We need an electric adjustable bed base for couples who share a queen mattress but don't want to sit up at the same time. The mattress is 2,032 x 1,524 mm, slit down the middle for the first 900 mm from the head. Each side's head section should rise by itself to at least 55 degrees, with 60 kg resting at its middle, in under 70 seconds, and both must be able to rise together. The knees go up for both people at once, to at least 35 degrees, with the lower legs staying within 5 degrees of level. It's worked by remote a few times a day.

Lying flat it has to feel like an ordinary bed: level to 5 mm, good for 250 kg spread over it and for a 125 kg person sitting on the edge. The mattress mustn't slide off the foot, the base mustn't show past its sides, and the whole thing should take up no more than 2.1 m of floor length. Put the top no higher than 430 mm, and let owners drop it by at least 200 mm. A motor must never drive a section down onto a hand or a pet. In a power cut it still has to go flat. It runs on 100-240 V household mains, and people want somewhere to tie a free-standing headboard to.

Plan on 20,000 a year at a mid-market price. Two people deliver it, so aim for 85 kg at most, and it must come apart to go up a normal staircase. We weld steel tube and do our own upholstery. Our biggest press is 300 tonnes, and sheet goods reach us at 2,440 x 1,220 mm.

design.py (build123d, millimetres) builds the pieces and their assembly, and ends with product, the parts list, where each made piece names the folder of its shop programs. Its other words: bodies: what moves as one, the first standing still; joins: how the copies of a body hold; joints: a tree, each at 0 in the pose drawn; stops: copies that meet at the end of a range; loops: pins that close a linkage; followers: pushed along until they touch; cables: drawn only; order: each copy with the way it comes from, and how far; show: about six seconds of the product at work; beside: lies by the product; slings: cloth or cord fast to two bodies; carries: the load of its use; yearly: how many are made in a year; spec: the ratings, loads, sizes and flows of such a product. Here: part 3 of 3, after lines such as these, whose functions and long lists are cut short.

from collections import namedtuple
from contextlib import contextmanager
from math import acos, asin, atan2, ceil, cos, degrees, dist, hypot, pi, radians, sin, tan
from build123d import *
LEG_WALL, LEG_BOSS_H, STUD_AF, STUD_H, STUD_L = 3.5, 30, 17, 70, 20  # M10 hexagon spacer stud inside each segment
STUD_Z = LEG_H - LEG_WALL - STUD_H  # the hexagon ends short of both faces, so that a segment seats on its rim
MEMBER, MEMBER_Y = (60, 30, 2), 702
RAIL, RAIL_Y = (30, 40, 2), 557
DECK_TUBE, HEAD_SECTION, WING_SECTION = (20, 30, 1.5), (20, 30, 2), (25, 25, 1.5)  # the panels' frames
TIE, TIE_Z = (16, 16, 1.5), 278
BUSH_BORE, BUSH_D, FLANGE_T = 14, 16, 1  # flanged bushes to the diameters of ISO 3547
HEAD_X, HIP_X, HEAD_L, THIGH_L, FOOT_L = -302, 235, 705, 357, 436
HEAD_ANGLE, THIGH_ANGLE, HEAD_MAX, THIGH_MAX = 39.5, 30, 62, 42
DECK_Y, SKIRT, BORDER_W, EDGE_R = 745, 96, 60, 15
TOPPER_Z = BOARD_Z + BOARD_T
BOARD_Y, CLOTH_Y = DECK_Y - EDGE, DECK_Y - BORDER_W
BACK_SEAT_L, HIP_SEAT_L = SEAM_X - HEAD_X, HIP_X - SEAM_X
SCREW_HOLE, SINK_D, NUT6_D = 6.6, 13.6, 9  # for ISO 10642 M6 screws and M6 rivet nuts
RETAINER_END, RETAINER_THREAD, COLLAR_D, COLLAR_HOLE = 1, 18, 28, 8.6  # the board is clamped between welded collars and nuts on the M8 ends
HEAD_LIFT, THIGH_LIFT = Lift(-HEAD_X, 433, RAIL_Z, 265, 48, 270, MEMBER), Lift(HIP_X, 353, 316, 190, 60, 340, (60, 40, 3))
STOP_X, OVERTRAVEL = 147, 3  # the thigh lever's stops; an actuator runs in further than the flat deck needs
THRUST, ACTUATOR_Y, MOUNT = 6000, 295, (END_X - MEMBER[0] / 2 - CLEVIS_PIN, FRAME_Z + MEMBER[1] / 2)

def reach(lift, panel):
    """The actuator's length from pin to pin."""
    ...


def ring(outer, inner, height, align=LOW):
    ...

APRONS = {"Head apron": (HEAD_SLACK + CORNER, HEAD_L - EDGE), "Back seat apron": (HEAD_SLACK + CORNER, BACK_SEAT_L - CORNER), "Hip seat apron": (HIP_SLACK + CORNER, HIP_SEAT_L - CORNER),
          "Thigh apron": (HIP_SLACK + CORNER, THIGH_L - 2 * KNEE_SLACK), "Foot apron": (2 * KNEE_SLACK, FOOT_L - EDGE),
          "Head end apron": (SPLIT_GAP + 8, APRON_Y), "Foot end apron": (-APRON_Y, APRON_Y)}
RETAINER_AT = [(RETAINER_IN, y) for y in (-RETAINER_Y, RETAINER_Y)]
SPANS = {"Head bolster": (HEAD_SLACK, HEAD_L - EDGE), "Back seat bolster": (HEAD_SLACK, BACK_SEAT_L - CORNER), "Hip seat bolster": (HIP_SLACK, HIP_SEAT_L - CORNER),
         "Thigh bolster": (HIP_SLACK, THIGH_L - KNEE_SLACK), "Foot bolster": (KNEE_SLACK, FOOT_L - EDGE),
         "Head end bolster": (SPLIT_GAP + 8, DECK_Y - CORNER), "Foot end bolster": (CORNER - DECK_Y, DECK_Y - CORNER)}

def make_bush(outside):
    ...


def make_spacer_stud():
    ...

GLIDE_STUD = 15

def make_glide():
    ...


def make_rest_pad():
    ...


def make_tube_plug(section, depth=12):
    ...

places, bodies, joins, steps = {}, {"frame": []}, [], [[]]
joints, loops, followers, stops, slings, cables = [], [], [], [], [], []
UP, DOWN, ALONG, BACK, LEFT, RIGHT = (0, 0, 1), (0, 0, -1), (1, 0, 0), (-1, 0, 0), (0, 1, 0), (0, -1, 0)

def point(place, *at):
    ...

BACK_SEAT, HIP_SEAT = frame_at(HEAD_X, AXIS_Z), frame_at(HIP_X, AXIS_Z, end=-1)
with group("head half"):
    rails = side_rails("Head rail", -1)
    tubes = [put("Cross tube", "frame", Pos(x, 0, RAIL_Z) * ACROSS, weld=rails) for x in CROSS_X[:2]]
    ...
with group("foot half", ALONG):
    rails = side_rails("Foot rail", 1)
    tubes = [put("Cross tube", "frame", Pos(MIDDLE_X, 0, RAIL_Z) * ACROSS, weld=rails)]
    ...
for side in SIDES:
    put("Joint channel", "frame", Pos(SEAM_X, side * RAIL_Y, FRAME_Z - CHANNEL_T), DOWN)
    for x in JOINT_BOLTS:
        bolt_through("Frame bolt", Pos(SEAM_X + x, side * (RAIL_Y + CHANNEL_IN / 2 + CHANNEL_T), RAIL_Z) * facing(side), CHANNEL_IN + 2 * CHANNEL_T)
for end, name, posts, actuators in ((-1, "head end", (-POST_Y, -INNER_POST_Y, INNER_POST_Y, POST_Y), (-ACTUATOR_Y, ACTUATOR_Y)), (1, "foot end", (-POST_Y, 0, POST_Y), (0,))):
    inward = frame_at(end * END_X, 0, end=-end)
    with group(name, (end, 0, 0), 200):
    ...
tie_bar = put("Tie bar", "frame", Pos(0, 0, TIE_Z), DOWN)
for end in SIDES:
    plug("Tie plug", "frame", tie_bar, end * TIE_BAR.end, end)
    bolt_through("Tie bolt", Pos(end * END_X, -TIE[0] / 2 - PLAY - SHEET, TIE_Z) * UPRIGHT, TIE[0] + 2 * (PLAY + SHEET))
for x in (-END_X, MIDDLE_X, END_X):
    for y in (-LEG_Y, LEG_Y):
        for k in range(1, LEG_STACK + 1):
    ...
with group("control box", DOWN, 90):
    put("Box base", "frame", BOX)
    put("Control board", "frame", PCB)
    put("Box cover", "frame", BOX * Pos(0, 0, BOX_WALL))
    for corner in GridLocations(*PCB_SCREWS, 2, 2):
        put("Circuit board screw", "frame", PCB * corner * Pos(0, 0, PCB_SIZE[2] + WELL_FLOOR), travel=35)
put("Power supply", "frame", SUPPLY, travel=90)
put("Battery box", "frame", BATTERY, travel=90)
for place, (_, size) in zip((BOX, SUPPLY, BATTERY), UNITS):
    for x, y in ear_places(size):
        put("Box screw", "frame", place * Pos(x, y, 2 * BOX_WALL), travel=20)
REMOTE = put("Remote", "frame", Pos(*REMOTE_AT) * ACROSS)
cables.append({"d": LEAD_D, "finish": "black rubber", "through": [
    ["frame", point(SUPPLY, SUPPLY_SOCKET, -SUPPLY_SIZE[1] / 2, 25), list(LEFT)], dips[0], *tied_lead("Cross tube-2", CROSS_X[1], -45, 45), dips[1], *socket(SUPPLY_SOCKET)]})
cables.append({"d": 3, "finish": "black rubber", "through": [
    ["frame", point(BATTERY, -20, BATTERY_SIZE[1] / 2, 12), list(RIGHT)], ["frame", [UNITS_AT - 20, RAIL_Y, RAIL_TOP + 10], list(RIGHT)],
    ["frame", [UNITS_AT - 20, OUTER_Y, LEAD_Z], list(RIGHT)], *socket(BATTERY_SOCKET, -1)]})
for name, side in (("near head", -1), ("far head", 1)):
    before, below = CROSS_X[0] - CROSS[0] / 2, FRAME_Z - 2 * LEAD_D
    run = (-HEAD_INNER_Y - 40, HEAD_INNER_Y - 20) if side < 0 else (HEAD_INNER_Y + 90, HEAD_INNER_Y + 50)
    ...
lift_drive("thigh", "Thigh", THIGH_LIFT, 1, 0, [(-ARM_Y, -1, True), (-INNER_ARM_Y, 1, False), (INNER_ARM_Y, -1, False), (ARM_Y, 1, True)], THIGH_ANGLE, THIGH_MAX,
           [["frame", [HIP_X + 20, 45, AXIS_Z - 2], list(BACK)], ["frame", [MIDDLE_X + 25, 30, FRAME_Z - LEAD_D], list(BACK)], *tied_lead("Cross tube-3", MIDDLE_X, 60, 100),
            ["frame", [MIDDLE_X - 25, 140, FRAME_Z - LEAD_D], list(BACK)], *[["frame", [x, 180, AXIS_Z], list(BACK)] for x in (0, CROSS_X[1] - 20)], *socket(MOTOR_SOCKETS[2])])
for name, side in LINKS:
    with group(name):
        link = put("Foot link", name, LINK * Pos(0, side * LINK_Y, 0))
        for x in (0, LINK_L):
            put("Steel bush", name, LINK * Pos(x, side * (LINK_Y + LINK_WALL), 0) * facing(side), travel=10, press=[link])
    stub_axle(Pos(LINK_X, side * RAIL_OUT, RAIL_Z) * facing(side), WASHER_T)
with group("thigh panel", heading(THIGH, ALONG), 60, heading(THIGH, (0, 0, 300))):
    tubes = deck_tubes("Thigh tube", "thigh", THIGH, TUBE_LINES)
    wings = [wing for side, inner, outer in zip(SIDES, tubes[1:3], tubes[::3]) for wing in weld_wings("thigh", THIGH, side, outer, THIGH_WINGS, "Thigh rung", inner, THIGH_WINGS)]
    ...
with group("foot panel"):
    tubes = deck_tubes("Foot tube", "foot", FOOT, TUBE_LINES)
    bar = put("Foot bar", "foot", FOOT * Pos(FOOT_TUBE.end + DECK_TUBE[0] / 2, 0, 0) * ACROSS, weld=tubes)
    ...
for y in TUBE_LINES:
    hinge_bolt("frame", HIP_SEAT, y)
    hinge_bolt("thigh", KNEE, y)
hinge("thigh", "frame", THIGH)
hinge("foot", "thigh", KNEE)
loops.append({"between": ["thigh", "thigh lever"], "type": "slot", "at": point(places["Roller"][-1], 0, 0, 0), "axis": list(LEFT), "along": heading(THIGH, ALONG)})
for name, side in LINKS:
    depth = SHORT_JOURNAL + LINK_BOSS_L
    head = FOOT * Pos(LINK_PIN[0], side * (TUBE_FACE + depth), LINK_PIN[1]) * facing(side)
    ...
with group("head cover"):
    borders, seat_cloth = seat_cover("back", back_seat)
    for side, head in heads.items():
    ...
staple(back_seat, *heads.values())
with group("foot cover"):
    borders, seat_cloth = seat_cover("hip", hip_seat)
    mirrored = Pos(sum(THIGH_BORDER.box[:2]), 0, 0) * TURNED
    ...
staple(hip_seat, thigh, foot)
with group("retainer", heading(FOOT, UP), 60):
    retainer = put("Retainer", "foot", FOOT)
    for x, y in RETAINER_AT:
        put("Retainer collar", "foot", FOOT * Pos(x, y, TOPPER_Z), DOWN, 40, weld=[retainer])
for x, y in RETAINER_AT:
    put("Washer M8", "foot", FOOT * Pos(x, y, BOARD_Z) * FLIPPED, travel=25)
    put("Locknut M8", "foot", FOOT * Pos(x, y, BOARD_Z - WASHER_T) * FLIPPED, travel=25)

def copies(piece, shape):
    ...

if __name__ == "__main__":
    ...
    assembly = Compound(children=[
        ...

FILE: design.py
        *copies("Steel bush", make_bush(BUSH_D + 0.05)),  # Steel bush
        *copies("Rivet nut M6", ring(NUT6_D, 6, 14)),  # Rivet nut M6
        *copies("Spacer stud", make_spacer_stud()),  # Spacer stud
        *copies("Glide", make_glide()),  # Glide
        *copies("Rest pad", make_rest_pad()),  # Rest pad
        *copies("Member plug", make_tube_plug(MEMBER)),  # Member plug
        *copies("Lever plug", make_tube_plug(THIGH_LIFT.section)),  # Lever plug
        *copies("Wing plug", make_tube_plug(WING_SECTION)),  # Wing plug

        *copies("Stub plug", make_tube_plug(RAIL)),  # Stub plug
        *copies("Tube cap", make_tube_plug(DECK_TUBE)),  # Tube cap
        *copies("Tie plug", make_tube_plug(TIE, 8)),  # Tie plug
    ])


def made(material, finish, *names):
    return {name: {"folder": name.lower().replace(" ", "_"), "material": material, "finish": finish} for name in names}


def bought(name, finish="blackened steel", **more):
    return {"bought": name, "finish": finish, **more}


def thread(male, d, pitch, start, end, at=(0, 0)):
    return {"male": male, "d": d, "pitch": pitch, "from": [*at, start], "to": [*at, end]}


def actuator(unit, stroke):
    name = f"linear actuator 29 V 58 W, {THRUST} N, stroke {stroke}, push only, self-locking, with limit switches"
    parts = (("motor", "black plastic", "steel", 1100), ("tube", "aluminium", "aluminium", 300), ("nose", "black plastic", "PA6", 20), ("rod", "stainless steel", "steel", 250))
    return {f"{unit} actuator {part}": bought(name, finish, material=material, grams=grams) for part, finish, material, grams in parts}


def stroke(lift, top):
    return round(reach(lift, top) - reach(lift, 0) + OVERTRAVEL)


def pose(near, far, thigh):
    """The actuators' travels that set the panels to these angles."""
    return {name + " rod": round(reach(lift, angle) - reach(lift, drawn), 3)
            for name, lift, drawn, angle in (("near head", HEAD_LIFT, HEAD_ANGLE, near), ("far head", HEAD_LIFT, HEAD_ANGLE, far), ("thigh", THIGH_LIFT, THIGH_ANGLE, thigh))}


POWDER, CHARCOAL, PANELS = "#141414 paint", "#1f2422 fabric", ("Head", "Back seat", "Hip seat", "Thigh", "Foot")
PIECES = {
    **made("structural steel S355", POWDER, "End member", "Outrigger", "Post", "Head rail", "Foot rail", "Cross tube", "Pivot stub", "Tie bar", "Back bearer", "Hip bearer", "Head tube",
           "Thigh tube", "Foot tube", "Foot bar", "Head lever tube", "Thigh lever tube", "Head arm", "Thigh arm", "Drive ear", "Rail sleeve", "Link sleeve",
           "Head bar", "Seat wing", "Wing", "Head rung", "Thigh rung", "Lever stop", "Link boss", "Crush sleeve", "Leg nut", "Knee leaf"),
    **made("mild steel S235", POWDER, "Foot link", "Rail socket", "Joint channel", "Clevis", "Tie lug", "Headboard bracket", "Roller guide"),
    **made("structural steel S355", "zinc steel", "Long journal", "Short journal"),
    **made("structural steel S355", "chrome", "Retainer", "Retainer collar"),
    **made("PP-GF30", "#161918 plastic", "Leg segment"),
    **made("acetal (POM)", "black plastic", "Roller"),
    **made("ABS V0", "black plastic", "Box base", "Box cover"),
    **made("FR4", "green plastic", "Control board"),
    **made("plywood", "#1a1a1a paint", *[name + " board" for name in ("Near head", "Far head", *PANELS[1:])]),
    **made("pine", "#1a1a1a paint", *APRONS),
    **made("foam", "#1f2422 foam", *[name + " topper" for name in PANELS], *SPANS),
    **made("fabric", CHARCOAL, *[name + " border" for name in ("Near head", "Far head", "Near back", "Far back", "Near hip", "Far hip", "Thigh", "Foot")], "Head gusset", "Hip gusset", "Knee gusset", "Head binding"),
    **made("fabric", "#3b3a39 fabric", *[name + " cloth" for name in PANELS], "Head strip", "Hip strip", "Knee strip"),
    **actuator("Head", stroke(HEAD_LIFT, HEAD_MAX)),
    **actuator("Leg", stroke(THIGH_LIFT, THIGH_MAX)),
    "Power supply": bought("sealed power supply 100-240 V AC to 29 V DC 5 A, class II, fused, short-circuit proof, with flanges, C8 inlet and mains cord", "black plastic", material="ABS", grams=600),
    "Battery box": bought("emergency lowering box for two 9 V block batteries, with push button and lead", "black plastic", material="ABS", grams=140),
    "Remote": bought("Bluetooth LE keypad remote (HID), 8 keys, two AAA cells", "black plastic", material="ABS", grams=80),
    "Head cable tie": bought("cable tie 4 x 160", "black plastic", material="PA6", flexible=True),
    "Leg cable tie": bought("cable tie 4 x 140", "black plastic", material="PA6", flexible=True),
    "Frame cable tie": bought("cable tie 4 x 200", "black plastic", material="PA6", flexible=True),
    "Frame bolt": bought("ISO4017 M8x50"), "Tie bolt": bought("ISO4017 M8x35"), "Locknut M8": bought("ISO7040 M8"), "Washer M8": bought("large washer ISO 7093 for M8", material="steel"),
    "Pivot bolt": bought("ISO4017 M10x65"), "Axle bolt": bought("ISO4017 M10x55"), "Hinge bolt": bought("ISO4017 M10x45"), "Nut M10": bought("ISO4032 M10"), "Locknut M10": bought("ISO7040 M10"),
    "Washer M10": bought("ISO7089 M10"), "Board screw": bought("ISO10642 M6x25"), "Bracket screw": bought("TAPPING 4.8x13", "zinc steel"),
    "Apron screw": bought("WOOD 3x30", "zinc steel"), "Staple": bought("upholstery staple 10 x 10", material="steel"),
    "Box screw": bought("TAPPING 4.2x13"), "Circuit board screw": bought("TAPPING 2.9x9.5"),
    "Clevis pin": bought("clevis pin ISO 2341 B 10 x 40", "zinc steel", material="steel"),
    "R-clip": bought("R-clip 2 mm for a 10 mm pin", "zinc steel", material="spring steel", flexible=True),
    "Bush": bought("flanged plain bush 14 x 16 x 5", "black plastic", material="PA6-GF30"),
    "Steel bush": bought("flanged wrapped bush 14 x 16 x 5, steel-backed PTFE", "zinc steel", material="steel"),
    "Rest pad": bought("push-in glide 16 x 5 for a 5 mm hole", "black plastic", material="PA6"),
    # Rivet nuts are drawn without their knurl, thin head and bulge
    "Rivet nut M6": bought("flush rivet nut M6", "zinc steel", material="steel", threads=[thread(False, 6, 1, 0, 14)]),
    "Spacer stud": bought("hexagon spacer stud M10 x 70, male-female", "zinc steel", material="steel",
                          threads=[thread(False, 10, 1.5, STUD_Z, STUD_Z + STUD_L), thread(True, 10, 1.5, STUD_Z + STUD_H, STUD_Z + STUD_H + STUD_L)]),
    "Glide": bought("furniture glide 58 mm with M10 stud", "black plastic", material="steel", grams=25, threads=[thread(True, 10, 1.5, 0, GLIDE_STUD)]),
    **{name: bought("ribbed tube insert " + size, "black plastic", material="LDPE")
       for name, size in (("Member plug", "60 x 30"), ("Lever plug", "60 x 40"), ("Wing plug", "25 x 25"), ("Stub plug", "40 x 30"), ("Tube cap", "30 x 20"), ("Tie plug", "16 x 16"))},
}
PIECES["Retainer"]["threads"] = [thread(True, 8, 1.25, RETAINER_END, RETAINER_END + RETAINER_THREAD, at) for at in RETAINER_AT]
PIECES["Leg nut"]["threads"] = [thread(False, 10, 1.5, -MEMBER[1] / 2, MEMBER[1] / 2)]
RATED, LIFTED, SITTER = 2900, 700, 1400  # newtons: spread evenly over the deck, at the middle of a head panel, and sitting down on the edge
SHARES = {"Near head board-1": HEAD_L / 2, "Far head board-1": HEAD_L / 2, "Back seat board-1": BACK_SEAT_L, "Hip seat board-1": HIP_SEAT_L, "Thigh board-1": THIGH_L, "Foot board-1": FOOT_L}
LOADS = {copy: round(RATED * share / sum(SHARES.values())) for copy, share in SHARES.items()}
HEAD_MOMENT, THIGH_MOMENT = LIFTED * HEAD_L / 2, (LOADS["Thigh board-1"] / 2 + LOADS["Foot board-1"]) * THIGH_L

product = {
    "name": "Split-top adjustable bed base",
    "yearly": 20000,
    "pieces": PIECES,
    "bodies": bodies, "joins": joins, "joints": joints, "loops": loops, "followers": followers, "stops": stops, "slings": slings, "cables": cables,
    "order": steps[0], "beside": [REMOTE],
    "show": [{"move": pose(0, 0, 0), "seconds": 1.8}, {"move": pose(HEAD_MAX, 0, 0), "seconds": 1.5},
             {"move": pose(HEAD_MAX, HEAD_ANGLE, THIGH_MAX), "seconds": 1.7}, {"move": pose(HEAD_ANGLE, HEAD_ANGLE, THIGH_ANGLE), "seconds": 1}],
    "carries": [{"on": [copy], "newtons": newtons} for copy, newtons in LOADS.items()],
    "spec": {"volts": 29, "watts": 145, "size": [None, 2 * DECK_Y, None],
             "loads": [{"on": "Back seat board-1", "newtons": SITTER, "way": list(DOWN), "at": point(BACK_SEAT, BACK_SEAT_L / 2, -CLOTH_Y, TOPPER_Z)}],
             "work": [{"drive": name + " rod", "by": "motor", "out": name, "travel": travel, "newtons": moment, "rated": THRUST}
                      for name, travel, moment in (("near head", HEAD_MAX, HEAD_MOMENT), ("far head", HEAD_MAX, HEAD_MOMENT), ("thigh", THIGH_MAX, THIGH_MOMENT))]},
}
